**Hand-over note: benchtop dispensing gantry with two sliding tables**

The customer sells bench equipment from a catalogue to small assembly shops and electronics labs. They lay adhesive by hand and lose time loading. The customer wants a three-axis gantry with two tables, so that one can be loaded while the other is worked on. Expect 300 machines a year. Buyers have no fitter and only ordinary hand keys.

**Motion and load**
- Travel: 500 mm across, 300 mm for each table, 100 mm vertical.
- Speed: 500 mm/s across and on the tables, 300 mm/s vertical, reached within 50 mm of starting at full load.
- 8 kg on each table. The head also has to carry other tools, up to 4 kg.
- Return to a taught point within 0.1 mm.
- Eight hours a day, five days a week.

**Work and adhesive**
- Buyers' fixtures measure up to 180 x 130 mm and screw down with M4 on a 20 mm grid.
- Work tops lie from 2 to 80 mm above the table. The needle must lift at least 50 mm clear of them.
- Adhesive comes in 55 cc Luer-lock syringes, 25 mm across, with 60 mm needles, driven by shop air of up to 6 bar.
- A fresh syringe must not mean teaching the program again.

**Place**
- Bench space 850 mm wide, 600 mm deep and 800 mm high, moving parts included, plugs and hoses at the back excluded.
- No more than 65 kg, for two people to lift.
- 230 V mains, 350 W.
- Heated indoor rooms. Adhesive drips, and must not reach guides or drives.

**Safety and service**
- An emergency stop at the front cuts the drives and the air.
- If power fails, a resting 4 kg tool may sink 5 mm at most.
- The electrics must be reachable without disturbing the alignment of the tables.

Processes and suppliers are open.

# The design

## What the loads ask for

The moving masses come first. A loaded table with its carriage is about 9.3 kg. The head with a 4 kg tool is about 7.9 kg across, of which 4.8 kg also goes up and down. Reaching 0.5 m/s in 50 mm takes 2.5 m/s²; reaching 0.3 m/s takes 0.9 m/s². I allow 10 N of drag on the long axes and 5 N on Z.

| Axis | Pull needed | Pull available |
|---|---|---|
| Y, each | 9.3 x 2.5 + 10 = 33 N | 63 N |
| X | 7.9 x 2.5 + 10 = 30 N | 63 N |
| Z, upward | 4.8 x (9.8 + 0.9) + 5 = 56 N | 63 N |

The vertical axis sets the motor, although it is the shortest.

## Four choices that shape the machine

| Question | Taken | Weighed against it | Why it loses |
|---|---|---|---|
| What carries the head? | A beam on two columns | An arm on one such column | 78 N at 578 mm turns the column's top by 1.5 mrad, and the head sinks about 0.9 mm |
| Drive | Toothed belt, 60 mm a turn | Screw, 10 mm lead | 500 mm/s needs 3,000 rpm instead of 500, where a stepper on 24 V has little torque left |
| Frame | Hollow aluminium profiles | The same sections in steel | Columns and beam go from 8.4 to 24 kg, and the machine to about 71 kg |
| Needle height | Syringe slides 94 mm in its holder | Syringe fixed low | It would rise only 20 mm above 80 mm work |

The bridge stands at the rear and the tables run under it, 252 mm apart between centres. Both stay inside the base's outline, and the loading side is open. That puts the moving head and tables within a loader's reach; a guard isn't in the model yet, and a risk assessment must settle it before release.

Between its columns the beam spans 656 mm. Counting only its top and bottom walls, I = 2 x 93 x 4.5 x 46.75² = 1.8 million mm⁴, so 78 N in the middle bends it by less than 0.01 mm. The cross members under the tables are softer: 20 x 40 mm bars on edge, which sag about 0.09 mm under 110 N from each table.

## One drive, used four times

All four slides share motor size, pulley, idler, belt clamp and tensioner; the Z motor adds a rear shaft for its brake. The Y housing is the lowest, so the drive is laid out to fit there.

- **Motor:** NEMA 23, 1.2 N m holding. The 20-tooth pulley has a pitch radius of 9.55 mm. Half the holding torque gives 600 / 9.55 = 63 N.
- **Belt:** HTD 3M, 15 mm wide, endless. It is set to 35 N a run, which puts 70 N on a shaft rated for 75 N. On X and Y a start or stop near the motor briefly adds up to 33 N, 103 N in all; unless the motor's maker allows that, their pulleys need an outer bearing too.
- **Tensioner:** the idler's block moves 7 mm inward. That frees 14 mm of belt, and the belt needs 9.4 mm to pass the flange. A jack bolt then draws the block out, and two screws lock it.
- **Guides:** two 12 mm rails 54 mm apart with four blocks on X and Y. An 80 N load at a table's edge puts 80 x 100 / 54 / 2 + 20 = 94 N on a block rated at 2.84 kN. Z has two 9 mm rails with one long block each; 47 N on the syringe's line, 70 mm ahead, puts 47 x 70 / 2 = 1,645 N mm on a block good for about 18,000.
- **Brake, Z only:** 1.2 N m holds 125 N against a weight of 47 N.

One lasting overload has to go. With 4 kg near the top of the stroke, the short belt run takes most of the weight, and the Z motor's shaft sees up to 35 + 35 + 47 = 117 N. Bending at the flange is mild, 117 x 19 / 50 = 44 MPa. The motor's bearing is what needs a life test. The Z pulley must get a second bearing at its outer end, lined up with the motor's own two, to bring the motor's share below 75 N; that share, how far out of line the bearing may sit, and the room under the Z cover have to be worked out.

## Putting the needle where the last one was

The barrel lies in a V seat, held by a thumb screw on a nylon shoe. The needle's taper hub sits in a hole in a steel rest below. Rest and barrel are let down together by up to 94 mm. At the bottom of the stroke the tip then stands anywhere from 0.5 to 94.5 mm above the table, with 100 mm of lift above that. The rest's two screws are behind the tool plate and come free below the head when Z is down.

One needle height serves both tables, so where their work differs by more than 50 mm the lower piece stands on a riser. One is packed with every machine: a 200 x 150 x 30 mm plate with the table's M4 grid, tapped 10 mm deep. Four M4 x 30 screws, sunk 8 mm in place of four of its threads, hold it to the table's outermost rows. It weighs 2.4 kg. Work that needs it is less than 30 mm high and, at 180 x 130 mm in solid steel, weighs 5.5 kg at most, so the table still carries less than 8 kg.

## Materials and processes at 300 a year

| Pieces | Material | Process, and what it asks |
|---|---|---|
| Console, sides, columns, beam, housings, Y and X covers | 6063-T6 | Extruded: screw ports, T-slots and rail shoulders run the full length; seats and holes are milled |
| Cross members, deck bar, Z cover | 6063-T6 | Flat bar, cut and drilled |
| Tables, riser, carriages, tool plate, holder, drive blocks | 6061-T6 | Milled, mostly from two sides |
| Deck strips and panels | 5052-H32, 8 mm | Laser cut |
| Trim, flags, needle rest | 304, 1.5 and 3 mm | Laser cut, some folded |
| Bottom and rear panels; tray | DC01; DX51D, 2 mm | Laser cut, rear panel folded |
| Idler pin | 42CrMo4 | Turned |
| Clamp shoe | PA12 | Sintered |

The left and right sides share one section, as do the columns. Aluminium is anodised, with threads, dowel holes and earth points masked where a piece has them.

Motors, rails, belts, brake, drivers, supply, valves, chain and syringe set are bought.

## Leads, air and the stop

The X motor's lead climbs the right column. The leads for Z and the air tube climb the left one, leave through the beam's top and reach the head in a cable chain. At the right end of travel the chain's bend hangs about 30 mm past the column.

The stop opens the coils of contactor, brake, air valve and ejector valve. The contactor breaks the motor supply with two poles in series. When the air valve rests, the syringe vents into a small ejector, which sucks the bead back. The ejector is fed from ahead of the air valve and would blow on after a stop, so a valve of its own, closed at rest, sits between its throttle and its nozzle.

## Assembly and service

1. Bolt the cross members between the sides; add console, rear panel, bottom panel and tray.
2. Build the X and Y slides on the bench. One rail lies against a milled shoulder; the carriage sets the other parallel.
3. Fit the left column, the X unit, then the right column. Pairs of 4 mm dowels, one in a hole and one in a slot, place the joints.
4. Hang and finish the head, fit the chain, and wire the open base from above.
5. Fit both table units, deck and tool.

For service, seven screws free the bar at the deck's rear. Three panels then slide out backward while the table slides stay on their dowels.

## Check against the brief

| Target | Verdict |
|---|---|
| Travel 500 / 300 / 300 / 100 mm | Met |
| Speeds, within 50 mm of starting | To be tested; the pull suffices if the motors keep half their torque, with least in hand on Z |
| 8 kg a table, 4 kg on the head | Guides, brake and frame carry it; the Z motor's shaft is over its rating, and its bearing to be tested |
| Return within 0.1 mm | To be tested; 10 N of drag costs about 0.015 mm of rotor lag |
| Eight hours a day | Not met with 117 N on the Z motor's shaft; once that is cured and the peaks on X and Y are settled, to be tested, Z motor bearing first |
| Fixtures 180 x 130 mm, M4 on 20 mm | Met: 200 x 150 mm table with 76 threads; four grid points give way to the table's own screws |
| Work 2 to 80 mm high, 50 mm lift | Met with the needle set to the work: tip down to 0.5 mm, 100 mm lift. With 2 mm work on one table and 80 mm on the other only about 20 mm would be left; the 30 mm riser goes under the low work, which leaves 32 + 100 - 80 = 52 mm |
| 55 cc syringe, 60 mm needle, 6 bar | Sizes met: the seat takes barrels of 24.5 to 26.5 mm. Valves stand 7 bar and fittings 10; the makers must still rate syringe set, tube and ejector for 6 |
| Syringe change without teaching | To be tested with a stiffer needle rest; the hub's taper turns 0.02 mm of diameter into 0.1 mm of height |
| 850 x 600 x 800 mm | Met: about 748 x 537 x 707 mm with the chain at its furthest |
| 65 kg | Met: 55 kg estimated, 57 kg with the riser left on |
| 230 V, 350 W | Met: 24 V x 9 A at peak, about 250 W from the mains at 85 % efficiency |
| Heated indoor rooms | To be tested: heat in the base, aired by a 38 m³/h fan |
| No fitter, ordinary hand keys | Met for fixtures, tools and deck: 2 to 3 mm hexagon keys. Tightening a belt also takes a 7 mm spanner |
| Drips | To be tested; covers overhang guides and belts |
| Stop cuts drives and air | Met in the circuit for the drives, the syringe's air and the ejector's feed; the safety level is still to be assessed. The tubes up to the two valves stay under pressure, and with the ejector off the needle may drip after a stop, which the drip test must cover |
| Sinks 5 mm at most | Met by calculation: 2 mm in the brake's 20 ms, 1 mm while it stops |
| Electrics reachable | To be tested: the fuses lie open, but the contactor, the ejector valve and most of the board are under the fixed deck strips and must be reached from the side; whatever can't be changed there has to move under the panels |

Two more weak spots remain. Let right down, the needle rest bends about 0.07 mm for each newton that pushes its seat forward or back. It must be stiffened: 5 mm steel would bend 0.015 mm, and the room for it behind the tool plate has to be worked out. And the slots beside the covers are open, so the machine isn't for dusty rooms.

The model below still lacks the Z pulley's second bearing and the stiffer needle rest. Both hold up release, as does the risk assessment on guarding. The riser is packed loose and isn't drawn.

design.py (build123d, millimetres) builds the pieces and their assembly, and ends with product, the parts list, where each made piece names the folder of its shop programs. Its other words: bodies: what moves as one, the first standing still; joins: how the copies of a body hold; joints: a tree, each at 0 in the pose drawn; flexible: thin and springy; stops: copies that meet at the end of a range; loops: pins that close a linkage; couples: gears, screws, belts and cables; cables: drawn only; order: each copy with the way it comes from, and how far; show: about six seconds of the product at work; carries: the load of its use; yearly: how many are made in a year; spec: the ratings, loads, sizes and flows of such a product; drives: what moves each axis; tools: tool points with their payload. Part 1 of 4:

FILE: design.py
"""Benchtop dispensing gantry with two sliding tables: X 500, Y1 and Y2 300, Z 100."""
import math
from collections import defaultdict, namedtuple

from build123d import *


# ---------------------------------------------------------------- screws
PITCH = {3: 0.5, 4: 0.7, 5: 0.8, 6: 1, 8: 1.25}
TAP_DRILL = {3: 2.5, 4: 3.3, 5: 4.2, 6: 5, 8: 6.8}
CLEARANCE = {3: 3.4, 4: 4.5, 5: 5.5, 6: 6.6, 8: 9}
COUNTERBORE = {3: 6, 4: 8, 5: 9.5, 6: 11}
COUNTERSINK = {3: 6.72, 4: 8.96}  # ISO 10642
CAP_HEAD = {3: (5.5, 2.5), 4: (7, 3), 5: (8.5, 4), 6: (10, 5)}  # ISO 4762: head, key
LOW_KEY = {3: 2, 4: 2.5}  # ISO 7380 and ISO 10642
DRILL_POINT = 140
WASHER_D, WASHER_BORE, WASHER_T = 9, 4.3, 0.8  # ISO 7089 M4
NUT_AF, NUT_T = 7, 3.2  # ISO 4032 M4
DOWEL, DOWEL_L, DOWEL_OUT, LONG_DOWEL_L, DOWEL_SLOT, REAM_STOCK = 4, 12, 5, 20, 6, 0.2  # ISO 2338 m6 pins in H7 holes, each shut in at both ends
THIN, PANEL_T, THICK = 1.5, 2, 3  # stainless trim, steel panels, stainless plates
EDGE_BREAK = 0.3  # chamfer on the cut edges that a hand meets

# ---------------------------------------------------------------- base
BASE_W, BASE_H = 656, 112
FOOT_H, FOOT_STUD = 20, 12
BASE_TOP = FOOT_H + BASE_H
SIDE_FRONT, SIDE_REAR, BASE_REAR = 46, 508, 520
SIDE_W, SIDE_SKIN, SIDE_WALL = 30, 3, 5
SIDE_SLOTS_Z, TOP_SLOT_IN = (42, 120), 17
SLOT_MOUTH, TOP_SLOT_MOUTH, SLOT_LIP, SLOT_W, SLOT_DEEP = 6.2, 8, 3, 11, 9  # slot 6 profile groove
DECK_T, DECK_PLAY, DECK_STRIP_SCREWS = 8, 0.4, 87  # the deck's seams lie under the Y covers
CROSS_Y, CROSS_W, CROSS_H = (103, 247, 427), 20, 40
CROSS_L = BASE_W - 2 * SIDE_W  # the side members butt on its milled ends
CROSS_TOP = BASE_TOP - DECK_T
LEDGE_TOP = CROSS_TOP - CROSS_H
LEDGE_T, LEDGE_IN, SOLE_T, LEDGE_SCREW_IN = 8, 56, 10, 43  # shelves inside the side members
LEDGE_SCREW_X = BASE_W / 2 - LEDGE_SCREW_IN
FEET_Y, BOTTOM_SCREWS_Y = (90, 440), (58, 200, 340, 492)
SIDE_PORTS = ((24, 40), (24, 110))  # rear panel screws
HARNESS_Y, HARNESS_Z, HARNESS_D = 467.5, 63, 18  # way from the base into each column
BRACKET_LEG, BRACKET_T, BRACKET_L, BRACKET_Z, BRACKET_HOLE, BRACKET_PITCH = 25, 4, 36, 54, 16, 20

CONSOLE_L = BASE_W - 2 * THICK
CONSOLE_TOP, CONSOLE_WALL, CONSOLE_BACK = 133, 3, 5
NOSE_Y, NOSE_TOP, NOSE_BOTTOM, NOSE_ROOT, SLOPE_TOP_Y = -15, 94, 76, 61, 30
COVE_Z, COVE_R, COVE_DEEP = 57, 5, 1  # the flute under the nose
SLOPE = math.degrees(math.atan2(CONSOLE_TOP - NOSE_TOP, SLOPE_TOP_Y - NOSE_Y))
SLOPE_MID = ((NOSE_Y + SLOPE_TOP_Y) / 2, (NOSE_TOP + CONSOLE_TOP) / 2)
CONSOLE_PORTS, PORT_BOSS = ((28.5, 126), (38.5, 108), (-10.5, 86.5), (38.5, 49), (4.5, 25)), 4.2
BUTTONS_X, BUTTON_D = (-245, 106, 156, 206), 19
STOP_X, STOP_D, STOP_KEY, STOP_KEY_OUT = 258, 16, 2, 8.8  # IEC 60947-5-1 hole with its key recess
PANEL_PLAY = 0.2
ROCKER_X, PENDANT_X, FRONT_Z = 252, -252, 38
ROCKER_CUT = (30.2, 22.2)
DE9, DA15 = (17, 25, 20.5), (25.3, 33.3, 28.8)  # IEC 60807-3 D shells: width, distance of the screws, rear-mount cut-out
D_SHELL_H, D_CUT_H, D_SCREW_HOLE = 8.4, 11.4, 3.1
CONSOLE_HATCHES = ((-249, 44, 27), (156, 136, 44), (STOP_X, 30, 48.5))  # middle, length, lower edge: a straight socket reaches each nut
HATCH_TOP, HATCH_DEEP = 101.5, 12
CONSOLE_LEAD_Z, CONSOLE_EARTH_X, OUTLET = 34, 176, (30, 20, 6)  # an outlet takes a grommet

# ---------------------------------------------------------------- electrics in the base
TRAY_W, TRAY_D, TRAY_Y, TRAY_POST_H, TRAY_POST_D, CLINCH_D = 536, 330, 265, 10, 7.1, 5.4
TRAY_TOP = FOOT_H + TRAY_POST_H + PANEL_T
TRAY_POSTS = [(x, y) for x in (-255, 0, 255) for y in (110, 330)] + [(-130, 422), (130, 422)]
DRIVERS_X, DRIVER_Y = {"Z": -195, "Y1": -65, "Y2": 65, "X": 195}, 375
DRIVER_L, DRIVER_W, DRIVER_H, DRIVER_HOLES, EAR_T = 118, 75, 34, 112, 3  # DM542
SUPPLY_AT, SUPPLY_L, SUPPLY_W, SUPPLY_H, SUPPLY_HOLES = (115, 180), 215, 115, 30, (150, 50)
FILTER_AT, FILTER_HOLES = (215, 285), 56
FUSES_AT, FUSES_HOLES = (45, 285), 76
CONTACTOR_AT, CONTACTOR_HOLES = (135, 285), 56
LIMITER_AT, CONTROL_FUSE_AT, SMALL_UNIT_HOLES = (245, 205), (245, 145), 28
VALVE_AT, VALVE_HOLES = (-242, 205), 32
TEE_AT, EJECTOR_AT, EJECTOR_VALVE_AT = (-247, 305), (-185, 280), (-125, 280)  # the ejector valve lies in line with nozzle and throttle
BOARD_AT, BOARD_L, BOARD_W, BOARD_T, BOARD_POST_H, BOARD_POST_D = (-105, 190), 170, 110, 1.6, 8, 4.2
BOARD_Z = TRAY_TOP - PANEL_T + BOARD_POST_H
BOARD_HOLES = [(x, y) for x in (-80, 0, 80) for y in (-50, 50)]
# JST headers, from the board's middle. Each pin-out has a series and a number of ways of its own, so a lead fits only where it does no harm.
Plug = namedtuple("Plug", "x y ways turn series", defaults=("XH",))
BOARD_PLUGS = {"Z step": Plug(-66, 47, 4, 0), "Y1 step": Plug(-50, 47, 4, 0), "Y2 step": Plug(-34, 47, 4, 0), "X step": Plug(-18, 47, 4, 0),
               "USB": Plug(17.25, 47, 5, 0), "fan": Plug(34, 47, 2, 0), "ejector": Plug(-2, 36, 2, 0), "contactor": Plug(50.25, 47, 5, 0, "XA"), "power": Plug(65.25, 47, 3, 0, "XA"), "I/O": Plug(77, -6, 10, 90),
               "Z home": Plug(-77, 30, 3, 90), "X home": Plug(-77, 15, 3, 90), "Y1 home": Plug(-77, 0, 3, 90), "Y2 home": Plug(-77, -15, 3, 90), "valve": Plug(-77, -32, 2, 90),
               "pendant": Plug(-61.5, -47, 6, 0), "brake": Plug(-40, -47, 2, 0), **{f"button {k}": Plug(x, -47, 2, 0, "XA") for k, x in enumerate((-16, 14, 27, 40), 1)},
               "stop": Plug(60, -47, 4, 0, "XA")}
PLUG_PITCH, PLUG_H, PLUG_KINDS = 2.5, 9.8, {"XH": "Board", "XA": "Latching"}
INLET_AT, INLET_CUT, INLET_HOLES, INLET_FLANGE = (235, 46), (27.5, 32), 40, 3  # IEC 60320 C14
FAN_AT, FAN_SIDE, FAN_T, FAN_HOLES = (0, 76), 60, 25, 50
IO_AT, USB_AT, USB_CUT, USB_HOLES = (75, 44), (-89, 44), (15, 8), 30
AIR_AT, THROTTLE_AT, AIR_D, EARTH_AT, EARTH_TURNS = (-266, 44), (-130, 44), 12, (170, 44), (180, 90, 45)
VENT_L, VENT_W, VENT_PITCH, VENT_COUNT, VENT_Y = 30, 4, 10, 30, 78

# ---------------------------------------------------------------- bridge
COLUMN_FRONT, COLUMN_D, COLUMN_W, COLUMN_L = 413, 93, 30, 573
COLUMN_FOOT = FOOT_H + THIN
COLUMN_TOP = COLUMN_FOOT + COLUMN_L
COLUMN_SLOTS, COLUMN_LINE = (14, 76), 67.5  # from the column's front
COLUMN_WALL, COLUMN_END_WALL, COLUMN_WEB, COLUMN_SEAT = 4, 5, 8, 18
COLUMN_CAP_SCREWS = ((5, 24), (67.5, 22))
COLUMN_HATCH_Z, COLUMN_HATCH_L = 531, 58
COLUMN_DOWELS = ((28, 41), (80, 41))  # height, and from the column's front
BEAM_Z, BEAM_H, BEAM_LIP, BEAM_CORNER = 546, 98, 44.3, 1.5
BEAM_WEB_Y, BEAM_WALL, BEAM_BACK_WALL = 440, 4.5, 3
BEAM_FRONT, BEAM_BACK = BEAM_WEB_Y - COLUMN_FRONT, BEAM_WEB_Y - COLUMN_FRONT - COLUMN_D
BEAM_PORTS = [(s * v, w) for s in (-1, 1) for v, w in ((44.5, 13), (42, -14), (42, -58))]
BEAM_DOWELS = ((-44.5, 3.5), (44.5, 3.5))
BEAM_OUTLET = (-235, 470)  # leads go up to the chain here
X_MOTOR_GAP, LID, LID_X, LID_SCREWS = (90, 72), (98, 94), 278, (58, 85)  # the X motor is plugged in, and comes out, at the back
X_COVER_L, X_COVER_H, X_COVER_D, X_COVER_SCREWS, COVER_WALL = 710, 78, 10, (693, 29), 2
X_COVER_LINES, X_COVER_LINE_PITCH = 5, 4.8

# ---------------------------------------------------------------- the drive that all four slides share
# Its pieces lie with x along the travel, toward the motor, and z up from the back of the housing's floor.
FLOOR_T, SEAT_Z, SEAT_IN, SHOULDER_H, CHANNEL = 3.5, 5, 20.8, 1.5, 41.2
PULLEY_IN, PULLEY_WAY, NOTCH_W, NOTCH_L = 31, 24, 17, 42.5
TEETH, BELT_PITCH, BELT_W, BELT_Z = 20, 3, 15, 13  # HTD 3M
PITCH_R = TEETH * BELT_PITCH / (2 * math.pi)
BELT_LAND, BELT_BACK, TOOTH_H = 0.38, 0.8, 1.15
WHEEL_L, FLANGE_D, FLANGE_T, HUB_D, HUB_L = 18, 22, 1, 15, 8
MOTOR_SIDE, MOTOR_L, MOTOR_HOLES, MOTOR_PILOT, MOTOR_FLANGE, MOTOR_REAR = 56.4, 56, 47.14, 38.1, 5, 14  # NEMA 23
SHAFT_D, SHAFT_L, SHAFT_FLAT = 8, 21, 3.5
MOTOR_SOCKET, MOTOR_PLUG, HOLDING_TORQUE = (16, 6, 10), (14, 6, 5, 12), 1200  # N mm; a plug: width, thickness, length in and out
BRAKE_D, BRAKE_L, BRAKE_HOLES, BRAKE_SINK, BRAKE_SHAFT, BRAKE_PLUG = 56, 16, 48, 4, 7, (6, 4, 4, 6)
MOTOR_PLATE, MOTOR_PLATE_T, MOTOR_BORE, PLATE_SCREWS = 58, 6, 38.2, (40, 31)
TENSION_W, TENSION_T, TENSION_OUT, TENSION_IN, LUG_L, LUG_OUT = 44, 8, 15.5, 7, 8, 22
LOCK_OUT, LOCK_PITCH, TAKE_UP, LET_IN = 4, 32, 3, 7  # letting the idler in frees 14 of belt; passing its flange takes 9.4
BEARING_BORE, BEARING_D, BEARING_W, BEARING_RING, BEARING_PRESS, BEARINGS_Z = 5, 13, 4, 7.6, 0.012, (5, 15)  # 695
PIN_FOOT, PIN_PRESS, PIN_COLLAR, PIN_TOP = 6, 0.03, 7.5, 21.5
CLIP_GROOVE, CLIP_SLOT, CLIP_T, CLIP_Z = 4.8, 0.7, 0.6, 19.2  # DIN 471
CLAMP_L, CLAMP_BACK, CLAMP_TEETH, CLAMP_GROOVE, CLAMP_GROOVE_DEEP = 37, -2, 12, 2, 1.3
CLAMP_HANGERS, CLAMP_HANGER_Y, CLAMP_SCREWS, CLAMP_OPENS, CLAMP_SHORT = 24, 3.5, 18, 1.2, 3
CARRIAGE_TOP, TUNNEL_Z, TUNNEL = 26, 23, 13.5
BUFFER_D, BUFFER_H, BUFFER_STUD, BUFFER_Z, OVERRUN = 13, 10, 6, 15, 0.5
END_STOP, END_STOP_W, END_STOP_LEG, END_STOP_FOOT, END_STOP_SCREWS = 20, 10, 7, 8, (10.2, 16.2)
SENSOR_OUT, SENSOR_SCREWS_OUT, SENSOR_SCREWS, SENSOR_EAR, SENSOR_PLUG, SENSOR_WAY = 11, 6.5, 6.4, 2, (3, 5.6, 4, 7), 7
FLAG_Z, FLAG_H, FLAG_SCREWS, FLAG_FOOT, FLAG_REACH, FLAG_BLADE, FLAG_DROP = 22.5, 7, (7, 13), 16.3, 15, 8, 8.5
Guide = namedtuple("Guide", "width height waist pitch sink top gap block_w block_l steel_l holes thread")
GUIDE_12 = Guide(12, 8, 10, 25, 4.5, 13, 3, 27, 34.7, 21.7, (15, 20), 3.5)
GUIDE_9 = Guide(9, 6.5, 7.4, 20, 3.5, 10, 2, 20, 39.9, 29.9, (16, 15), 3)
# middle: of the travel; at: the carriage as it stands; home: the end with the sensor; sink: of the block screws
Slide = namedtuple("Slide", "letter length travel middle at carriage guide gauge rail blocks home sink block_screw")
HEAD_X = -168
X_SLIDE = Slide("X", BASE_W, 500, 0, HEAD_X, 76, GUIDE_12, 54, 585, (-19, 19), -1, 3, "Cap screw M3x8")
Y_SLIDE = Slide("Y", 455, 300, 0, -120, 90, GUIDE_12, 54, 390, (-21, 21), -1, 3, "Cap screw M3x8")
Z_SLIDE = Slide("Z", 272, 100, -21, 29, 55, GUIDE_9, 51, 150, (0,), 1, 3.5, "Cap screw M3x10")

# ---------------------------------------------------------------- table slides
TABLES_X, Y_MIDDLE = (-126, 126), 275
Y_COVER_W, Y_COVER_TOP, Y_COVER_SKIRT, Y_HOUSING_W, Y_WALL_H = 122, 29, 19.5, 102, 11
Y_HOUSING_PORT, Y_COVER_PORT = (45.5, 7), (56.5, 24.5)
CHEEK_IN, CHEEK_OUT, CHEEK_BOTTOM, CHEEK_TOP = 62, 73, 9, 32
Y_SEAT_OUT = CHANNEL + 1
Y_DOWEL_AT = (5, Y_SLIDE.gauge / 2)  # behind the middle of the first and last cross members, under the master rail
Y_WALL_WAY, Y_SKIRT_WAY = (Y_HOUSING_W / 2 + 2, Y_WALL_H + 1), (Y_COVER_W / 2 - 9, Y_COVER_SKIRT - 1)  # the carriage passes wall and skirt
TABLE_W, TABLE_D, TABLE_T, TABLE_CORNER, TABLE_SCREWS, TABLE_SINK = 200, 150, 10, 2, (60, 134), 5.5
TABLE_GRID, TABLE_PITCH = (8, 10), 20
TABLE_DOWELS = 80
MOTOR_WELL, IDLER_WELL = (66, 72, -2.5), (47, 66)  # openings in the deck

# ---------------------------------------------------------------- head
Z_MIDDLE, Z_BODY_W, Z_BODY_FRONT, Z_BODY_BACK, Z_CAP_T = 545, 80, 18.5, -27, 7
Z_WEB_Y, Z_WALL, Z_BACK_WALL = 370, 3.8, 5
Z_PORTS = [(s * 34.5, w) for s in (-1, 1) for w in (-7, -21.5)]
HEAD_SCREWS, HEAD_ACCESS, HEAD_DOWEL_OUT = (26, 90), 9.5, 3  # Z body to X carriage
CLAMP_ACCESS = 7.5  # a key reaches the X belt clamp through the Z body
HOSE_CLIP_AT, HOSE_CLIP_ARM, HOSE_CLIP_T, HOSE_OFF = (50, Z_BODY_W / 2, -23), 10, 2.4, 3.2
Z_MOTOR_GAP = (74, 59)
X_NECK, X_CHEEK_OUT, X_CHEEK_FOOT = (40.2, 43.5), 50, BEAM_FRONT + 1
X_CHEEK_TOP = BEAM_WEB_Y - Z_WEB_Y + Z_BODY_BACK
Z_COVER_BACK, Z_COVER_T, Z_COVER_EDGE, Z_COVER_SCREWS, Z_CAP_TAPER = 35, 3, 2, 30, 3
GUARD_L, GUARD_W, GUARD_H, GUARD_PITCH = 270, 6, 8, 68  # they narrow the two side slots to 8.5
HOOD_L, HOOD_BACK, HOOD_WALL = 77, -68, 3
HOOD_PORTS = ((34.5, -32.5), (-34.5, -32.5), (-34.5, -62.5))
HOOD_SCREWS, HOOD_PLUG_WAY, HOOD_LEAD_WAY = ((116, -34.5), (130, -24)), (20, 12, 2.5), 10
Z_CHEEK_IN, Z_CHEEK_TOP, Z_ARM, Z_ARM_BEVEL = 41, 45, Z_BODY_FRONT + 1, 9
Z_SEAT_OUT = (Z_SLIDE.gauge + GUIDE_9.block_w) / 2
Z_TOE_L, Z_TOE_T = 11, 6  # carries the lowest pair of tool plate screws
TOOL_W, TOOL_L, TOOL_T, TOOL_CHAMFER, TOOL_SINK = 106, 152, 8, 9, 4.4
TOOL_SCREWS = [(Z_SLIDE.carriage / 2 - 10 - 16.5 * k, y) for k in range(4) for y in (-47, 47)]
HOLDER_TOP, HOLDER_W, HOLDER_L, HOLDER_T, HOLDER_TAPER, HOLDER_TIP, HOLDER_SINK = -63, 50, 69, 8, 24, 26, 3.2
HOLDER_ROWS = [HOLDER_TOP + 2.5 - 14 * k for k in range(4)]  # the tool plate has one free row above the holder
TOOL_SPARE, HOLDER_SCREWS = [[(x, y) for x in rows for y in (-16, 16)] for rows in (HOLDER_ROWS[:1], HOLDER_ROWS[1:])]
HOLDER_SPARE = [(HOLDER_TOP - 64, y) for y in (-4, 4)]
RING_R, RING_T, RING_OUT, RING_SCREWS, RING_AHEAD = 19, 8, 19, 22, 3
RING_WAY, RING_VEE, RING_SLACK = 27.5, 100, 2  # a V seat for 30 and 55 cc barrels of 24.5 to 26.5
SHOE_W, SHOE_T, SHOE_LIP, SHOE_LIP_L, SHOE_PLAY = 14, 3, 1.2, 5.5, 0.3
BARREL_D, BARREL_BORE, BARREL_L, BARREL_TOP, BARREL_FLANGE = 25, 22.5, 168, 610.5, 2.5
NEEDLE_D, NEEDLE_BORE, NEEDLE_L, NEEDLE_HUB, NEEDLE_SEAT = 1.3, 0.84, 60, 14, 6.5  # an 18 gauge needle with a Luer hub
SYRINGE_Y = Z_WEB_Y - Z_CHEEK_TOP - TOOL_T - HOLDER_T - RING_OUT
SEALS_Z, SEAL_BORE, SEAL_CORD = (-4, -8), 19, 2
BARB_Z, BARB_OUT, BARB_L, ADAPTER_SKIRT = 22, 21, 6, 5.5
REST_W, REST_NOSE, REST_TOP = 20, 8, HOLDER_TOP - HOLDER_L - 0.5
REST_SCREWS, REST_SUNK, REST_PLAY = (-116, -94), 1.5, 0.3  # the needle rest's leg slides in a groove behind the tool plate
# Let down with its rest, and at the end of the Z stroke, the needle stands 0.5 over the bare table; as drawn it serves work of 94 and higher.
SYRINGE_DROP = BARREL_TOP - ADAPTER_SKIRT - Z_MIDDLE - Z_SLIDE.at - HOLDER_TOP
NEEDLE_TIP = BARREL_TOP - BARREL_L - NEEDLE_HUB - NEEDLE_L

# ---------------------------------------------------------------- cable chain
LINK_PITCH, LINK_H, LINK_W, LINK_WALL, LINK_PIN, LINK_PLAY, LINK_SWING = 33.8, 23, 36, 2.5, 6, 0.1, 58
CHAIN_X, CHAIN_Y, CHAIN_SOLE = -124.5, 458, 0.4
CHAIN_Z = BEAM_Z + BEAM_H / 2 + CHAIN_SOLE + LINK_H / 2
LINK_HEADINGS = (0, 0, 0, 0, 0, 0, 1, 3, 44, 99, 149, 175, 176, 177, 178, 179, 180, 180)
CHAIN_END_L, CHAIN_END_SCREW, CHAIN_END_SCREWS = 45, 36, 10
WIRE, FEED, SIGNAL, CORE, DATA, SCREENED, TUBE = 1.6, 2.2, 3, 2.8, 4, 5, 4  # diameters of the leads
LANES = {"air": (TUBE, -9), "motor": (SCREENED, -2.5), "home": (SIGNAL, 3.5), "brake": (SIGNAL, 9)}  # where each lies across the chain
CHAIN_BRACKET_X, CHAIN_BRACKET_W, CHAIN_BRACKET_FOOT, CHAIN_BRACKET_D, CHAIN_BRACKET_NOTCH = -137.5, 31, 654, 39, 34


def chain_pins(headings):
    """x and z of every pin, from the fixed end on."""
    pins = [(CHAIN_X, CHAIN_Z)]
    for turn in map(math.radians, headings):
        pins.append((pins[-1][0] + LINK_PITCH * math.cos(turn), pins[-1][1] + LINK_PITCH * math.sin(turn)))
    return pins


CHAIN_PINS = chain_pins(LINK_HEADINGS)
CHAIN_BRACKET_H = CHAIN_PINS[-1][1] + LINK_H / 2 + CHAIN_SOLE + THIN - CHAIN_BRACKET_FOOT

# ---------------------------------------------------------------- features
WAYS = {"+X": (1, 0, 0), "-X": (-1, 0, 0), "+Y": (0, 1, 0), "-Y": (0, -1, 0), "+Z": (0, 0, 1), "-Z": (0, 0, -1)}
UP, DOWN = (Align.CENTER, Align.CENTER, Align.MIN), (Align.CENTER, Align.CENTER, Align.MAX)
# face: the way that the mouths look; at: their middles. kind: plain, reamed, tapped (through), dowel (blind, reamed), blind (tapped), sunk, bored; rim: the chamfer on a mouth that lies open
Holes = namedtuple("Holes", "kind size face at depth sink rim", defaults=(0, 0))
# a round-cornered opening, its length along x
Windows = namedtuple("Windows", "length width radius face at depth blind", defaults=(False,))


def pair(distance, about=0):
    return (about - distance / 2, about + distance / 2)


def row(count, pitch, about=0):
    return [about + (k - (count - 1) / 2) * pitch for k in range(count)]


def four(size, z, x=0, y=0):
    return [(a, b, z) for a in pair(size[0], x) for b in pair(size[1], y)]


def both_sides(*half):
    """The corners of one half of an outline, then their mirror images."""
    return [*half, *[(-c[0], *c[1:]) for c in reversed(half)]]


def outline(*corners):
    """A sketch through corners (a, b), or (a, b, radius) where they are rounded."""
    with BuildSketch() as shape:
        Polygon(*[c[:2] for c in corners], align=None)
        for radius in sorted({c[2] for c in corners if len(c) == 3}):
            fillet([v for v in shape.vertices() if any(c[2:] == (radius,) and math.dist(c[:2], (v.X, v.Y)) < 1e-4 for c in corners)], radius)
    return shape.sketch


def patch(a0, a1, b0, b1, *radius):
    return outline((a0, b0, *radius), (a1, b0, *radius), (a1, b1, *radius), (a0, b1, *radius))


def tee_slot(mouth, lip=SLOT_LIP, width=SLOT_W, deep=SLOT_DEEP):
    """A T-slot that opens upward at the origin."""
    return outline(*both_sides((width / 2, -deep), (width / 2, -lip), (mouth / 2, -lip), (mouth / 2, 0)))


def on_face(face, at):
    return Plane(at, x_dir=(0, 1, 0) if "X" in face else (1, 0, 0), z_dir=WAYS[face])


def end_holes(size, ends, ports, depth):
    """Tapped screw ports in both ends of a profile."""
    return [Holes("blind", size, face, [(x, *p) for p in ports], depth) for face, x in zip(("-X", "+X"), ends)]


def dowel_seats(face, at, inside=DOWEL_L - DOWEL_OUT):
    """Blind holes that dowels are driven home in."""
    return Holes("dowel", DOWEL, face, at, inside)


def dowel_holes(face, at, out=DOWEL_OUT):
    """A blind hole and a slot, which go over two dowels that stand in line along x."""
    return [Holes("dowel", DOWEL, face, at[:1], out + 1), Windows(DOWEL_SLOT, DOWEL, DOWEL / 2, face, at[1:], out + 1, True)]


def core_of(holes):
    """The drill and its depth, for a blind hole that is tapped or reamed."""
    return (TAP_DRILL[holes.size], holes.depth + 3 * PITCH[holes.size]) if holes.kind == "blind" else (holes.size - REAM_STOCK, holes.depth + 1)


def mouth_of(holes):
    return COUNTERBORE[holes.size] if holes.kind == "bored" else holes.size


def machine(*features):
    """Cuts holes and windows into the part that is being built."""
    for f in features:
        planes = [on_face(f.face, p) for p in f.at]
        if isinstance(f, Windows):
            with BuildSketch(*planes) as opening:
                if 2 * f.radius < f.width:
                    RectangleRounded(f.length, f.width, f.radius)
                elif f.length > f.width:
                    SlotOverall(f.length, f.width)
                else:
                    Circle(f.radius)
            extrude(opening.sketch, f.depth, dir=-Vector(WAYS[f.face]), mode=Mode.SUBTRACT)
            continue
        with Locations(*planes):
            if f.kind == "sunk":
                CounterSinkHole(CLEARANCE[f.size] / 2, COUNTERSINK[f.size] / 2, f.depth, 90)
            elif f.kind == "bored":
                CounterBoreHole(CLEARANCE[f.size] / 2, COUNTERBORE[f.size] / 2, f.sink, f.depth)
            else:
                Cylinder(f.size / 2, f.depth, align=DOWN, mode=Mode.SUBTRACT)
            if f.rim:
                Cone(mouth_of(f) / 2 - f.rim, mouth_of(f) / 2 + f.rim, 2 * f.rim, align=DOWN, mode=Mode.SUBTRACT)
            if f.kind in ("blind", "dowel"):
                core, deep = core_of(f)
                Cylinder(core / 2, deep, align=DOWN, mode=Mode.SUBTRACT)
                with Locations((0, 0, -deep)):
                    Cone(0, core / 2, core / 2 / math.tan(math.radians(DRILL_POINT / 2)), align=DOWN, mode=Mode.SUBTRACT)


def length_of(section, ends):
    """Extrudes a section along x into the part that is being built."""
    extrude(Plane.YZ.offset(ends[0]) * section, ends[1] - ends[0], dir=(1, 0, 0))


def plate_of(shape, thickness, z=0, mode=Mode.ADD):
    extrude(Plane.XY.offset(z) * shape, thickness, dir=(0, 0, 1), mode=mode)


def broken_bar(skin, ends):
    """A solid length of that outline along x, with the edges of both ends broken."""
    with BuildPart() as bar:
        length_of(skin, ends)
        chamfer(bar.faces().filter_by(Axis.X).edges(), EDGE_BREAK)
    return bar.part


def turned(*corners):
    """Revolves an outline (radius, z) about z into the part that is being built."""
    revolve(Plane.XZ * outline(*corners), Axis.Z)


# ================================================================ base
def console_outline():
    return outline((0, FOOT_H, 1.5), (SIDE_FRONT, FOOT_H, 0.5), (SIDE_FRONT, CONSOLE_TOP, 1), (SLOPE_TOP_Y, CONSOLE_TOP, 8),
                   (NOSE_Y, NOSE_TOP, 5), (NOSE_Y, NOSE_BOTTOM, 5), (0, NOSE_ROOT, 2))


def console_section():
    with BuildSketch() as section:
        add(console_outline())
        with BuildSketch(mode=Mode.SUBTRACT):
            add(console_outline())
            offset(amount=-CONSOLE_WALL)
            add(patch(SIDE_FRONT - CONSOLE_BACK, SIDE_FRONT, FOOT_H, CONSOLE_TOP), mode=Mode.SUBTRACT)
            add(patch(0, CONSOLE_PORTS[-1][0], FOOT_H, CONSOLE_PORTS[-1][1]), mode=Mode.SUBTRACT)
            with Locations(*CONSOLE_PORTS):
                Circle(PORT_BOSS, mode=Mode.SUBTRACT)
        with Locations((COVE_DEEP - COVE_R, COVE_Z)):
            Circle(COVE_R, mode=Mode.SUBTRACT)
    return section.sketch


def on_slope(x):
    return Location((x, *SLOPE_MID), (SLOPE, 0, 0))


BRACKET_X = BASE_W / 2 - SIDE_W
SLOPE_HOLES = [(BUTTON_D + PANEL_PLAY, BUTTONS_X), (STOP_D + PANEL_PLAY, (STOP_X,))]
CONSOLE_OUTLET = Windows(*OUTLET, "+Y", [(ROCKER_X, SIDE_FRONT, CONSOLE_LEAD_Z)], CONSOLE_BACK)
CONSOLE_EARTH = Holes("tapped", 4, "+Y", [(CONSOLE_EARTH_X, SIDE_FRONT, CONSOLE_LEAD_Z)], CONSOLE_BACK)
CONSOLE_CUTS = [
    Windows(*ROCKER_CUT, 1.6, "-Y", [(ROCKER_X, 0, FRONT_Z)], CONSOLE_PORTS[-1][0] + PORT_BOSS),
    Windows(DE9[2], D_CUT_H, 2, "-Y", [(PENDANT_X, 0, FRONT_Z)], CONSOLE_WALL),
    Holes("plain", D_SCREW_HOLE, "-Y", [(x, 0, FRONT_Z) for x in pair(DE9[1], PENDANT_X)], CONSOLE_WALL),
    *[Windows(length, HATCH_TOP - low, 6, "+Y", [(x, SIDE_FRONT, (HATCH_TOP + low) / 2)], HATCH_DEEP) for x, length, low in CONSOLE_HATCHES],
    CONSOLE_OUTLET, CONSOLE_EARTH,
    Holes("tapped", 5, "+Y", [(x, SIDE_FRONT, z) for x in pair(2 * (BRACKET_X - BRACKET_HOLE)) for z in pair(BRACKET_PITCH, BRACKET_Z)], 12),
    *end_holes(4, pair(CONSOLE_L), CONSOLE_PORTS, 9)]


def make_console():
    with BuildPart() as console:
        length_of(console_section(), pair(CONSOLE_L))
        machine(*CONSOLE_CUTS)
        for d, places in SLOPE_HOLES:
            with Locations(*map(on_slope, places)):
                Hole(d / 2, CONSOLE_WALL + 1)
        with BuildSketch(on_slope(STOP_X + STOP_KEY_OUT / 2)):
            SlotCenterToCenter(STOP_KEY_OUT, STOP_KEY)
        extrude(amount=-CONSOLE_WALL - 1, mode=Mode.SUBTRACT)
    return console.part


def console_cap_blank():
    with BuildSketch() as blank:
        add(console_outline())
        with Locations(*CONSOLE_PORTS):
            Circle(CLEARANCE[4] / 2, mode=Mode.SUBTRACT)
    return blank.sketch


def make_console_cap():
    with BuildPart() as cap:
        plate_of(console_cap_blank(), THICK)
    return cap.part


def side_section():
    """Across: inward from the outer face. The shelves carry the cross members and the feet."""
    sole, ledge, inner, behind = FOOT_H + PANEL_T, LEDGE_TOP - LEDGE_T, SIDE_W - SIDE_WALL, SLOT_DEEP + SIDE_SKIN
    low, high = SIDE_SLOTS_Z[0] + SLOT_DEEP, SIDE_SLOTS_Z[1] - SLOT_DEEP
    with BuildSketch() as section:
        add(outline((0, FOOT_H, 1.5), (SIDE_W, FOOT_H), (SIDE_W, sole), (LEDGE_IN, sole, 1), (LEDGE_IN, sole + SOLE_T, 1), (SIDE_W, sole + SOLE_T, 2),
                    (SIDE_W, ledge, 2), (LEDGE_IN, ledge, 1), (LEDGE_IN, LEDGE_TOP, 1), (SIDE_W, LEDGE_TOP), (SIDE_W, BASE_TOP, 1), (0, BASE_TOP, 1.5)))
        for web, step, end in ((ledge, low, FOOT_H + SIDE_WALL), (LEDGE_TOP, high, BASE_TOP - behind)):
            add(outline((SIDE_SKIN, web, 2), (inner, web, 2), (inner, end, 2), (behind, end, 2), (behind, step, 2), (SIDE_SKIN, step, 2)), mode=Mode.SUBTRACT)
        with Locations(*SIDE_PORTS):
            Circle(PORT_BOSS)
        with Locations((SIDE_W, LEDGE_TOP)):  # relief for the cross members' edges
            Circle(1, mode=Mode.SUBTRACT)
        with Locations(*[Location((0, z), 90) for z in SIDE_SLOTS_Z]):
            add(tee_slot(SLOT_MOUTH), mode=Mode.SUBTRACT)
        with Locations((TOP_SLOT_IN, BASE_TOP)):
            add(tee_slot(TOP_SLOT_MOUTH), mode=Mode.SUBTRACT)
    return section.sketch


SIDE_CUTS = [
    dowel_seats("-Y", [(COLUMN_FRONT + a, 0, z) for z, a in COLUMN_DOWELS]),
    Holes("tapped", 6, "+Z", [(y, LEDGE_SCREW_IN, LEDGE_TOP) for y in CROSS_Y], LEDGE_T),
    Holes("tapped", 8, "-Z", [(y, LEDGE_SCREW_IN, FOOT_H + PANEL_T) for y in FEET_Y], SOLE_T),
    Holes("tapped", 4, "-Z", [(y, LEDGE_SCREW_IN, FOOT_H + PANEL_T) for y in BOTTOM_SCREWS_Y], SOLE_T),
    Holes("tapped", 5, "+Y", [(SIDE_FRONT + BRACKET_HOLE, SIDE_W, z) for z in pair(BRACKET_PITCH, BRACKET_Z)], 11),
    Holes("plain", HARNESS_D, "+Y", [(HARNESS_Y, SIDE_W, HARNESS_Z)], SIDE_W),
    Holes("blind", 4, "+X", [(SIDE_REAR, *p) for p in SIDE_PORTS], 10)]


def make_right_side():
    with BuildPart() as side:
        length_of(side_section(), (SIDE_FRONT, SIDE_REAR))
        machine(*SIDE_CUTS)
    return side.part


def make_left_side():
    right = make_right_side()
    with BuildPart() as side:
        mirror(right, Plane.YZ)
    return side.part


CROSS_BOLTS = Holes("bored", 6, "+Z", [(x, 0, CROSS_H) for x in pair(2 * LEDGE_SCREW_X)], CROSS_H, 6.5)
CROSS_DOWELS = dowel_seats("+Z", [(x - Y_DOWEL_AT[1], Y_DOWEL_AT[0], CROSS_H) for x in TABLES_X], LONG_DOWEL_L - DECK_T - SEAT_Z + 1)
CROSS_CUTS = [CROSS_BOLTS, CROSS_DOWELS, Holes("blind", 4, "+Z", [(x, 0, CROSS_H) for table in TABLES_X for x in pair(PLATE_SCREWS[1], table)], 10)]


def make_cross_member():
    with BuildPart() as member:
        Box(CROSS_L, CROSS_W, CROSS_H, align=UP)
        machine(*CROSS_CUTS)
    return member.part


BRACKET_CUTS = [Holes("plain", CLEARANCE[5], "+Z", [(x, BRACKET_HOLE, BRACKET_T) for x in pair(BRACKET_PITCH)], BRACKET_T),
                Holes("plain", CLEARANCE[5], "+Y", [(x, BRACKET_T, BRACKET_HOLE) for x in pair(BRACKET_PITCH)], BRACKET_T)]


def make_corner_bracket():
    with BuildPart() as bracket:
        length_of(outline((0, 0), (BRACKET_LEG, 0), (BRACKET_LEG, BRACKET_T), (BRACKET_T, BRACKET_T), (BRACKET_T, BRACKET_LEG), (0, BRACKET_LEG)), pair(BRACKET_L))
        machine(*BRACKET_CUTS)
    return bracket.part


def base_opening():
    return patch(DECK_PLAY - BRACKET_X, BRACKET_X - DECK_PLAY, SIDE_FRONT + DECK_PLAY, SIDE_REAR - DECK_PLAY, 1)


def pulley_x(slide):
    return slide.length / 2 - PULLEY_IN


# The deck is a fixed strip under each Y housing, and three panels that slide out to the rear under the Y end plates to open the electrics bay.
DECK_INNER, DECK_OUTER = pair(Y_HOUSING_W, TABLES_X[1])
MIDDLE_PANEL_W, SIDE_PANEL_W, SIDE_PANELS_X = 2 * (DECK_INNER - DECK_PLAY), BRACKET_X - DECK_OUTER - 2 * DECK_PLAY, pair(BRACKET_X + DECK_OUTER)


def deck_blank(width):
    return patch(*pair(width), SIDE_FRONT + DECK_PLAY, SIDE_REAR, 1)


def deck_strip_blank():
    with BuildSketch() as blank:
        add(deck_blank(Y_HOUSING_W))
        add(patch(*pair(MOTOR_WELL[1]), *pair(MOTOR_WELL[0], Y_MIDDLE + pulley_x(Y_SLIDE) + MOTOR_WELL[2]), 3), mode=Mode.SUBTRACT)
        add(patch(*pair(IDLER_WELL[1]), 0, SIDE_FRONT + IDLER_WELL[0], 3), mode=Mode.SUBTRACT)
    return blank.sketch


DECK_PANEL_THREAD = Holes("blind", 3, "+Y", [(0, SIDE_REAR, DECK_T / 2)], 9)
DECK_STRIP_CUTS = [Holes("plain", 5, "+Z", [(x, y, DECK_T) for x in pair(PLATE_SCREWS[1]) for y in CROSS_Y] + [(-Y_DOWEL_AT[1], y + Y_DOWEL_AT[0], DECK_T) for y in CROSS_Y[::2]], DECK_T),
                   DECK_PANEL_THREAD._replace(at=[(x, SIDE_REAR, DECK_T / 2) for x in pair(DECK_STRIP_SCREWS)])]


def make_deck_strip():
    with BuildPart() as strip:
        plate_of(deck_strip_blank(), DECK_T)
        machine(*DECK_STRIP_CUTS)
    return strip.part


def make_deck_panel(width):
    with BuildPart() as panel:
        plate_of(deck_blank(width), DECK_T)
        chamfer(panel.edges().group_by(Axis.Z)[-1], EDGE_BREAK)
        machine(DECK_PANEL_THREAD)
    return panel.part


DECK_BAR_D = BASE_REAR - SIDE_REAR
DECK_BAR_X = sorted([0, *SIDE_PANELS_X, *[x for table in TABLES_X for x in pair(DECK_STRIP_SCREWS, table)]])
DECK_BAR_HOLES = Holes("plain", 3.6, "+Y", [(x, DECK_BAR_D, DECK_T / 2) for x in DECK_BAR_X], DECK_BAR_D)


def make_deck_bar():
    with BuildPart() as bar:
        length_of(patch(0, DECK_BAR_D, 0, DECK_T), pair(BASE_W))
        machine(DECK_BAR_HOLES)
    return bar.part


BOTTOM_SCREWS = [(x, y) for x in pair(2 * LEDGE_SCREW_X) for y in BOTTOM_SCREWS_Y]
FEET = [(x, y) for x in pair(2 * LEDGE_SCREW_X) for y in FEET_Y]
VENTS = [(x, VENT_Y) for x in row(VENT_COUNT, VENT_PITCH)]


def bottom_blank():
    with BuildSketch() as blank:
        add(base_opening())
        for d, places in ((5, BOTTOM_SCREWS), (CLEARANCE[8], FEET), (TRAY_POST_D, TRAY_POSTS)):
            with Locations(*places):
                Circle(d / 2, mode=Mode.SUBTRACT)
        with Locations(*VENTS):
            SlotOverall(VENT_L, VENT_W, rotation=90, mode=Mode.SUBTRACT)
    return blank.sketch


def make_bottom_panel():
    with BuildPart() as panel:
        plate_of(bottom_blank(), PANEL_T)
        rims = panel.faces().sort_by(Axis.Z)[0].wires().filter_by(lambda rim: rim.length > 2 * VENT_L)  # outline and vents
        chamfer(rims.edges(), EDGE_BREAK)
    return panel.part


REAR_SCREWS = [(s * (BASE_W / 2 - inward), z) for s in (-1, 1) for inward, z in SIDE_PORTS]
FAN_SCREWS = [p[:2] for p in four((FAN_HOLES, FAN_HOLES), 0, *FAN_AT)]
IO_SCREWS = [(x, IO_AT[1]) for x in pair(DA15[1], IO_AT[0])]
USB_SCREWS = [(x, USB_AT[1]) for x in pair(USB_HOLES, USB_AT[0])]
INLET_SCREWS = [(x, INLET_AT[1]) for x in pair(INLET_HOLES, INLET_AT[0])]
REAR_TOP = CROSS_TOP - DECK_PLAY


def fan_grille():
    with BuildSketch() as grille:
        for rise, length in zip(row(7, 7), (32, 46, 52, 54, 52, 46, 32)):
            with Locations((FAN_AT[0], FAN_AT[1] + rise)):
                SlotOverall(length, VENT_W)
    return grille.sketch


def rear_openings():
    with BuildSketch() as openings:
        for d, places in ((5, REAR_SCREWS), (CLEARANCE[4], [*FAN_SCREWS, EARTH_AT]), (CLEARANCE[3], INLET_SCREWS + USB_SCREWS), (AIR_D + 0.3, [AIR_AT, THROTTLE_AT])):
            with Locations(*places):
                Circle(d / 2)
        for size, place in ((INLET_CUT, INLET_AT), (USB_CUT, USB_AT), ((DA15[2] + PANEL_PLAY, D_CUT_H + PANEL_PLAY), IO_AT)):
            with Locations(place):
                RectangleRounded(*size, 1)
        with Locations(IO_AT):
            SlotCenterToCenter(DA15[1], CLEARANCE[3])
        add(fan_grille())
    return openings.sketch


def rear_section():
    t, lip = PANEL_T, BASE_REAR - SIDE_REAR
    return outline((0, FOOT_H, 2 * t), (lip, FOOT_H), (lip, FOOT_H + t), (t, FOOT_H + t, t), (t, REAR_TOP - t, t), (lip, REAR_TOP - t), (lip, REAR_TOP), (0, REAR_TOP, 2 * t))


def make_rear_panel():
    with BuildPart() as panel:
        length_of(rear_section(), pair(BASE_W))
        chamfer(panel.faces().filter_by(Axis.X).edges() + panel.edges().filter_by(Axis.X).group_by(Axis.Y)[-1], EDGE_BREAK)
        extrude(Plane.XZ * rear_openings(), PANEL_T, dir=(0, 1, 0), mode=Mode.SUBTRACT)
        rims = panel.faces().filter_by(Axis.Y).sort_by(Axis.Y)[1].inner_wires()
        chamfer(rims.filter_by(lambda rim: abs(rim.bounding_box().center().X - FAN_AT[0]) < 1).edges(), EDGE_BREAK)  # the grille
    return panel.part


SUPPLY_SCREWS = four(SUPPLY_HOLES, 0, *SUPPLY_AT)
BOARD_POSTS = [(BOARD_AT[0] + x, BOARD_AT[1] + y) for x, y in BOARD_HOLES]
EARED_UNITS = [*[("Stepper driver", (x, DRIVER_Y), DRIVER_HOLES) for x in DRIVERS_X.values()], ("Mains filter", FILTER_AT, FILTER_HOLES), ("Fuse block", FUSES_AT, FUSES_HOLES),
               ("Stop contactor", CONTACTOR_AT, CONTACTOR_HOLES), ("Inrush limiter", LIMITER_AT, SMALL_UNIT_HOLES), ("Control fuse", CONTROL_FUSE_AT, SMALL_UNIT_HOLES),
               ("Air valve", VALVE_AT, VALVE_HOLES), ("Air tee", TEE_AT, SMALL_UNIT_HOLES), ("Vacuum ejector", EJECTOR_AT, SMALL_UNIT_HOLES),
               ("Ejector valve", EJECTOR_VALVE_AT, SMALL_UNIT_HOLES)]
TRAY_NUTS = [(x, at[1]) for _, at, holes in EARED_UNITS for x in pair(holes, at[0])]


def tray_blank():
    with BuildSketch() as blank:
        add(patch(*pair(TRAY_W), *pair(TRAY_D, TRAY_Y), 4))
        for d, places in ((5, TRAY_POSTS), (CLEARANCE[4], SUPPLY_SCREWS), (BOARD_POST_D, BOARD_POSTS), (CLINCH_D, TRAY_NUTS)):
            with Locations(*places):
                Circle(d / 2, mode=Mode.SUBTRACT)
    return blank.sketch


def make_tray():
    with BuildPart() as tray:
        plate_of(tray_blank(), PANEL_T)
    return tray.part


# ================================================================ bridge
def column_outline():
    return patch(0, COLUMN_D, 0, COLUMN_W, 1.5)


def column_section():
    """Across: from the front face back. Up: from the outer face inward. The beam's screws pass through its webs, the leads up its rear void."""
    near, far = COLUMN_WALL, COLUMN_W - COLUMN_WALL
    front, middle, rear = [pair(COLUMN_WEB, BEAM_FRONT - w) for _, w in BEAM_PORTS[:3]]
    with BuildSketch() as section:
        add(column_outline())
        add(patch(COLUMN_END_WALL, front[0], near, COLUMN_SEAT, 1), mode=Mode.SUBTRACT)
        for tip, step, web in ((front[1], 28, middle[0]), (rear[0], 64, middle[1])):
            add(outline((tip, near, 1), (web, near, 1), (web, far, 1), (step, far, 1), (step, COLUMN_SEAT, 1), (tip, COLUMN_SEAT, 1)), mode=Mode.SUBTRACT)
        with Locations(*[(a, COLUMN_W) for a in COLUMN_SLOTS]):
            add(tee_slot(5, 2, 10, 5.5), mode=Mode.SUBTRACT)
        add(outline((COLUMN_LINE - 2, 0), (COLUMN_LINE + 2, 0), (COLUMN_LINE + 1, 1), (COLUMN_LINE - 1, 1)), mode=Mode.SUBTRACT)
    return section.sketch


COLUMN_BOLTS = Holes("bored", 6, "-Z", [(z, a, 0) for z in SIDE_SLOTS_Z for a in COLUMN_SLOTS], COLUMN_W, COLUMN_SEAT, EDGE_BREAK)
COLUMN_CUTS = [
    COLUMN_BOLTS,
    *dowel_holes("+Z", [(*p, COLUMN_W) for p in COLUMN_DOWELS]), *dowel_holes("+Z", [(BEAM_Z + v, BEAM_FRONT - w, COLUMN_W) for v, w in BEAM_DOWELS]),
    Holes("plain", CLEARANCE[4], "-Z", [(BEAM_Z + v, BEAM_FRONT - w, 0) for v, w in BEAM_PORTS], COLUMN_W),
    Windows(HARNESS_D + 12, HARNESS_D - 1, 6, "+Z", [(HARNESS_Z + 6, HARNESS_Y - COLUMN_FRONT, COLUMN_W)], COLUMN_WALL),
    Windows(COLUMN_HATCH_L, HARNESS_D - 1, 6, "+Z", [(COLUMN_HATCH_Z, HARNESS_Y - COLUMN_FRONT, COLUMN_W)], COLUMN_WALL),
    Holes("tapped", 4, "-Y", [(z, 0, (BASE_W - X_COVER_SCREWS[0]) / 2 + COLUMN_W) for z in pair(X_COVER_SCREWS[1], BEAM_Z)], COLUMN_END_WALL),
    *end_holes(3, (COLUMN_FOOT, COLUMN_TOP), COLUMN_CAP_SCREWS, 6)]


def make_right_column():
    with BuildPart() as column:
        length_of(column_section(), (COLUMN_FOOT, COLUMN_TOP))
        add(broken_bar(column_outline(), (COLUMN_FOOT, COLUMN_TOP)), mode=Mode.INTERSECT)
        machine(*COLUMN_CUTS)
    return column.part


def make_left_column():
    right = make_right_column()
    with BuildPart() as column:
        mirror(right, Plane.YZ)
    return column.part


def column_cap_blank():
    with BuildSketch() as blank:
        add(patch(0, COLUMN_D, 0, COLUMN_W - 0.3, 1.5))
        with Locations(*COLUMN_CAP_SCREWS):
            Circle(CLEARANCE[3] / 2, mode=Mode.SUBTRACT)
    return blank.sketch


def make_column_cap():
    with BuildPart() as cap:
        plate_of(column_cap_blank(), THIN)
    return cap.part


def rail_holes(slide):
    return row((slide.rail - 20) // slide.guide.pitch + 1, slide.guide.pitch)


def stroke_end(slide, end):
    """Where the carriage's face stands at that end of the travel."""
    return slide.middle + end * (slide.travel + slide.carriage) / 2


def sensor_at(slide):
    return (stroke_end(slide, slide.home) + slide.home * SENSOR_OUT, slide.home * slide.gauge / 2, SEAT_Z)


def end_stops(slide):
    """They stand beyond the ends of the master rail, just clear of its shoulder, each with its foot outward."""
    y = (slide.gauge + slide.guide.width - END_STOP_W - 0.5) / 2
    return [Location((stroke_end(slide, e) + e * (OVERRUN + BUFFER_H), -slide.home * y, SEAT_Z), 90 - 90 * e) for e in (-1, 1)]

def floor_cuts(slide):
    """What every slide's housing has in its floor."""
    u, (sx, sy, _) = pulley_x(slide), sensor_at(slide)
    return {
        "rails": Holes("tapped", 3, "+Z", [(slide.middle + x, y, SEAT_Z) for y in pair(slide.gauge) for x in rail_holes(slide)], SEAT_Z),
        "sensor": Holes("tapped", 3, "+Z", [(sx + slide.home * SENSOR_SCREWS_OUT, y, SEAT_Z) for y in pair(SENSOR_SCREWS, sy)], SEAT_Z),
        "lead": Holes("plain", SENSOR_WAY, "+Z", [sensor_at(slide)], SEAT_Z),
        "stops": Holes("tapped", 3, "+Z", [tuple((at * Pos(x, 0, 0)).position) for at in end_stops(slide) for x in END_STOP_SCREWS], SEAT_Z),
        "motor": Holes("sunk", 4, "+Z", four(PLATE_SCREWS, FLOOR_T, u), FLOOR_T),
        "lug": Holes("sunk", 4, "+Z", [(-u - LUG_OUT, y, FLOOR_T) for y in pair(PLATE_SCREWS[1])], FLOOR_T),
        "pulley": Windows(PULLEY_WAY, PULLEY_WAY, PULLEY_WAY / 2, "+Z", [(u, 0, FLOOR_T)], FLOOR_T),
        "locks": Windows(CLEARANCE[4] + TAKE_UP + LET_IN, CLEARANCE[4], CLEARANCE[4] / 2, "+Z", [(-u - LOCK_OUT + (LET_IN - TAKE_UP) / 2, y, FLOOR_T) for y in pair(LOCK_PITCH)], FLOOR_T),
        "notches": Windows(2 * NOTCH_L, NOTCH_W, NOTCH_W / 2, "+Z", [(x, 0, FLOOR_T) for x in pair(slide.length)], FLOOR_T)}


def motor_gap(slide, size, back, wall):
    """An opening in the back wall, which runs out at the motor's end."""
    return Windows(size[0] + 10, size[1], 6, "-Z", [((slide.length - size[0] + 10) / 2, 0, back)], wall)


def floor_corners(slide, wall, stock):
    """The floor from +y to -y, with stock on the two rail seats. The master rail, on the side without the sensor, lies against a shoulder."""
    seat, edge = SEAT_Z + stock, (slide.gauge + slide.guide.width) / 2
    free = [(wall, SEAT_Z - 0.5), (edge + 2, SEAT_Z - 0.5), (edge + 2, seat)]
    master = [(wall, SEAT_Z + SHOULDER_H), (edge - stock, SEAT_Z + SHOULDER_H), (edge - stock, seat)]
    first, last = (master, free) if slide.home < 0 else (free, master)
    return [*first, *both_sides((SEAT_IN, seat), (SEAT_IN, FLOOR_T)), *[(-y, z) for y, z in reversed(last)]]


def beam_outline():
    return patch(*pair(BEAM_H), BEAM_BACK, BEAM_FRONT, BEAM_CORNER)


def beam_section(stock=0):
    h, boss = BEAM_H / 2, SEAT_Z + GUIDE_12.top - 0.5
    wall = [(h, BEAM_BACK, BEAM_CORNER), (h, BEAM_FRONT, BEAM_CORNER), (BEAM_LIP, BEAM_FRONT, 0.5), (BEAM_LIP, boss), (CHANNEL, boss)]
    with BuildSketch() as section:
        add(outline(*wall, *floor_corners(X_SLIDE, CHANNEL, stock), *both_sides(*wall)[len(wall):]))
        inner, rib, back = h - BEAM_WALL, h - 11.5, BEAM_BACK + BEAM_BACK_WALL
        add(outline(*both_sides((rib, back, 1), (rib, -53, 1), (inner, -53, 1), (inner, -19, 1), (rib, -19, 1), (rib, -9, 1), (inner, -9, 1), (inner, 0, 1))), mode=Mode.SUBTRACT)
    return section.sketch


CHAIN_SCREWS = [(CHAIN_X - CHAIN_END_SCREW, y) for y in pair(CHAIN_END_SCREWS, CHAIN_Y)]
LID_THREADS = Holes("blind", 3, "-Z", four(LID_SCREWS, BEAM_BACK, LID_X), 6)
BEAM_PINS = [dowel_seats(face, [(x, *p) for p in BEAM_DOWELS]) for face, x in zip(("-X", "+X"), pair(BASE_W))]
BEAM_CUTS = [
    *floor_cuts(X_SLIDE).values(), motor_gap(X_SLIDE, X_MOTOR_GAP, BEAM_BACK, BEAM_BACK_WALL), LID_THREADS,
    Holes("blind", 3, "+Y", [(x, BEAM_H / 2, BEAM_WEB_Y - y) for x, y in CHAIN_SCREWS], 6),
    Windows(*OUTLET, "+Y", [(BEAM_OUTLET[0], BEAM_H / 2, BEAM_WEB_Y - BEAM_OUTLET[1])], BEAM_WALL),
    *end_holes(4, pair(BASE_W), BEAM_PORTS, 11.5), *BEAM_PINS]


def make_beam():
    with BuildPart() as beam:
        length_of(beam_section(), pair(BASE_W))
        add(broken_bar(beam_outline(), pair(BASE_W)), mode=Mode.INTERSECT)
        machine(*BEAM_CUTS)
    return beam.part


def lid_blank():
    with BuildSketch() as blank:
        RectangleRounded(*LID, 3)
        with GridLocations(*LID_SCREWS, 2, 2):
            Circle(CLEARANCE[3] / 2, mode=Mode.SUBTRACT)
    return blank.sketch


def make_x_motor_lid():
    with BuildPart() as lid:
        plate_of(lid_blank(), THIN)
    return lid.part


def x_cover_outline():
    h, d, t = X_COVER_H / 2, X_COVER_D, COVER_WALL
    near, far = pair(8, X_COVER_SCREWS[1] / 2)
    return outline(*both_sides((near, d - t, 1.5), (near, 0, 0.5), (far, 0, 0.5), (far, d - t, 1.5), (h - 6, d - t, 4), (h - t, d - 3.5, 1.5), (h - t, 0, 0.5), (h, 0, 0.5), (h, d - 2, 2), (h - 5.5, d, 6)))


def x_cover_section():
    with BuildSketch() as section:
        add(x_cover_outline())
        with Locations((0, X_COVER_D + 0.4)), GridLocations(X_COVER_LINE_PITCH, 0, X_COVER_LINES, 1):
            Circle(0.9, mode=Mode.SUBTRACT)
    return section.sketch


X_COVER_HOLES = Holes("plain", 5, "+Z", four(X_COVER_SCREWS, X_COVER_D), X_COVER_D)


def make_x_cover():
    with BuildPart() as cover:
        length_of(x_cover_section(), pair(X_COVER_L))
        add(broken_bar(x_cover_outline(), pair(X_COVER_L)), mode=Mode.INTERSECT)
        machine(X_COVER_HOLES)
    return cover.part


def carriage_cuts(slide):
    """What every carriage has: screws for its blocks, its belt clamp and its flag."""
    h, deep = slide.home, CARRIAGE_TOP - SEAT_Z - slide.guide.top
    return {
        "blocks": Holes("bored", 3, "+Z", [p for y in pair(slide.gauge) for x in slide.blocks for p in four(slide.guide.holes, CARRIAGE_TOP, x, y)], deep, slide.sink),
        "clamp": Holes("sunk", 3, "+Z", [(x, CLAMP_HANGER_Y, CARRIAGE_TOP) for x in pair(CLAMP_HANGERS)], CARRIAGE_TOP - TUNNEL_Z),
        "flag": Holes("blind", 3, "+X" if h > 0 else "-X", [(h * slide.carriage / 2, h * (slide.gauge / 2 + y), FLAG_Z) for y in FLAG_SCREWS], 6)}


def x_carriage_section():
    seat, (inner, neck) = SEAT_Z + GUIDE_12.top, X_NECK
    return outline(*both_sides((TUNNEL, TUNNEL_Z), (TUNNEL, seat), (neck, seat), (neck, X_CHEEK_FOOT), (X_CHEEK_OUT, X_CHEEK_FOOT),
                               (X_CHEEK_OUT, X_CHEEK_TOP), (inner, X_CHEEK_TOP), (inner, CARRIAGE_TOP)))


HEAD_PINS = dowel_seats("+Z", [(0, y, X_CHEEK_TOP) for y in pair(HEAD_SCREWS[1])], DOWEL_L - HEAD_DOWEL_OUT)
X_CARRIAGE_CUTS = [*carriage_cuts(X_SLIDE).values(), HEAD_PINS, Holes("blind", 5, "+Z", four(HEAD_SCREWS, X_CHEEK_TOP), 9)]


def make_x_carriage():
    with BuildPart() as carriage:
        length_of(x_carriage_section(), pair(X_SLIDE.carriage))
        machine(*X_CARRIAGE_CUTS)
    return carriage.part


# ================================================================ table slides
def y_housing_section(stock=0):
    wall = [(Y_HOUSING_W / 2, 0, 0.5), (Y_HOUSING_W / 2, Y_WALL_H, 1), (CHANNEL, Y_WALL_H, 0.5)]
    return outline(*wall, *floor_corners(Y_SLIDE, CHANNEL, stock), *both_sides(*wall)[len(wall):])


Y_HOUSING_SCREWS = Holes("sunk", 4, "+Z", [(x - Y_MIDDLE, y, FLOOR_T) for x in CROSS_Y for y in pair(PLATE_SCREWS[1])], FLOOR_T)
Y_DOWELS = [(x - Y_MIDDLE + Y_DOWEL_AT[0], Y_DOWEL_AT[1], SEAT_Z) for x in CROSS_Y[::2]]
Y_HOUSING_CUTS = [*floor_cuts(Y_SLIDE).values(), Y_HOUSING_SCREWS, *end_holes(4, pair(Y_SLIDE.length), both_sides(Y_HOUSING_PORT), 10),
                  Holes("reamed", DOWEL, "+Z", Y_DOWELS[:1], SEAT_Z), Windows(DOWEL_SLOT, DOWEL, DOWEL / 2, "+Z", Y_DOWELS[1:], SEAT_Z)]
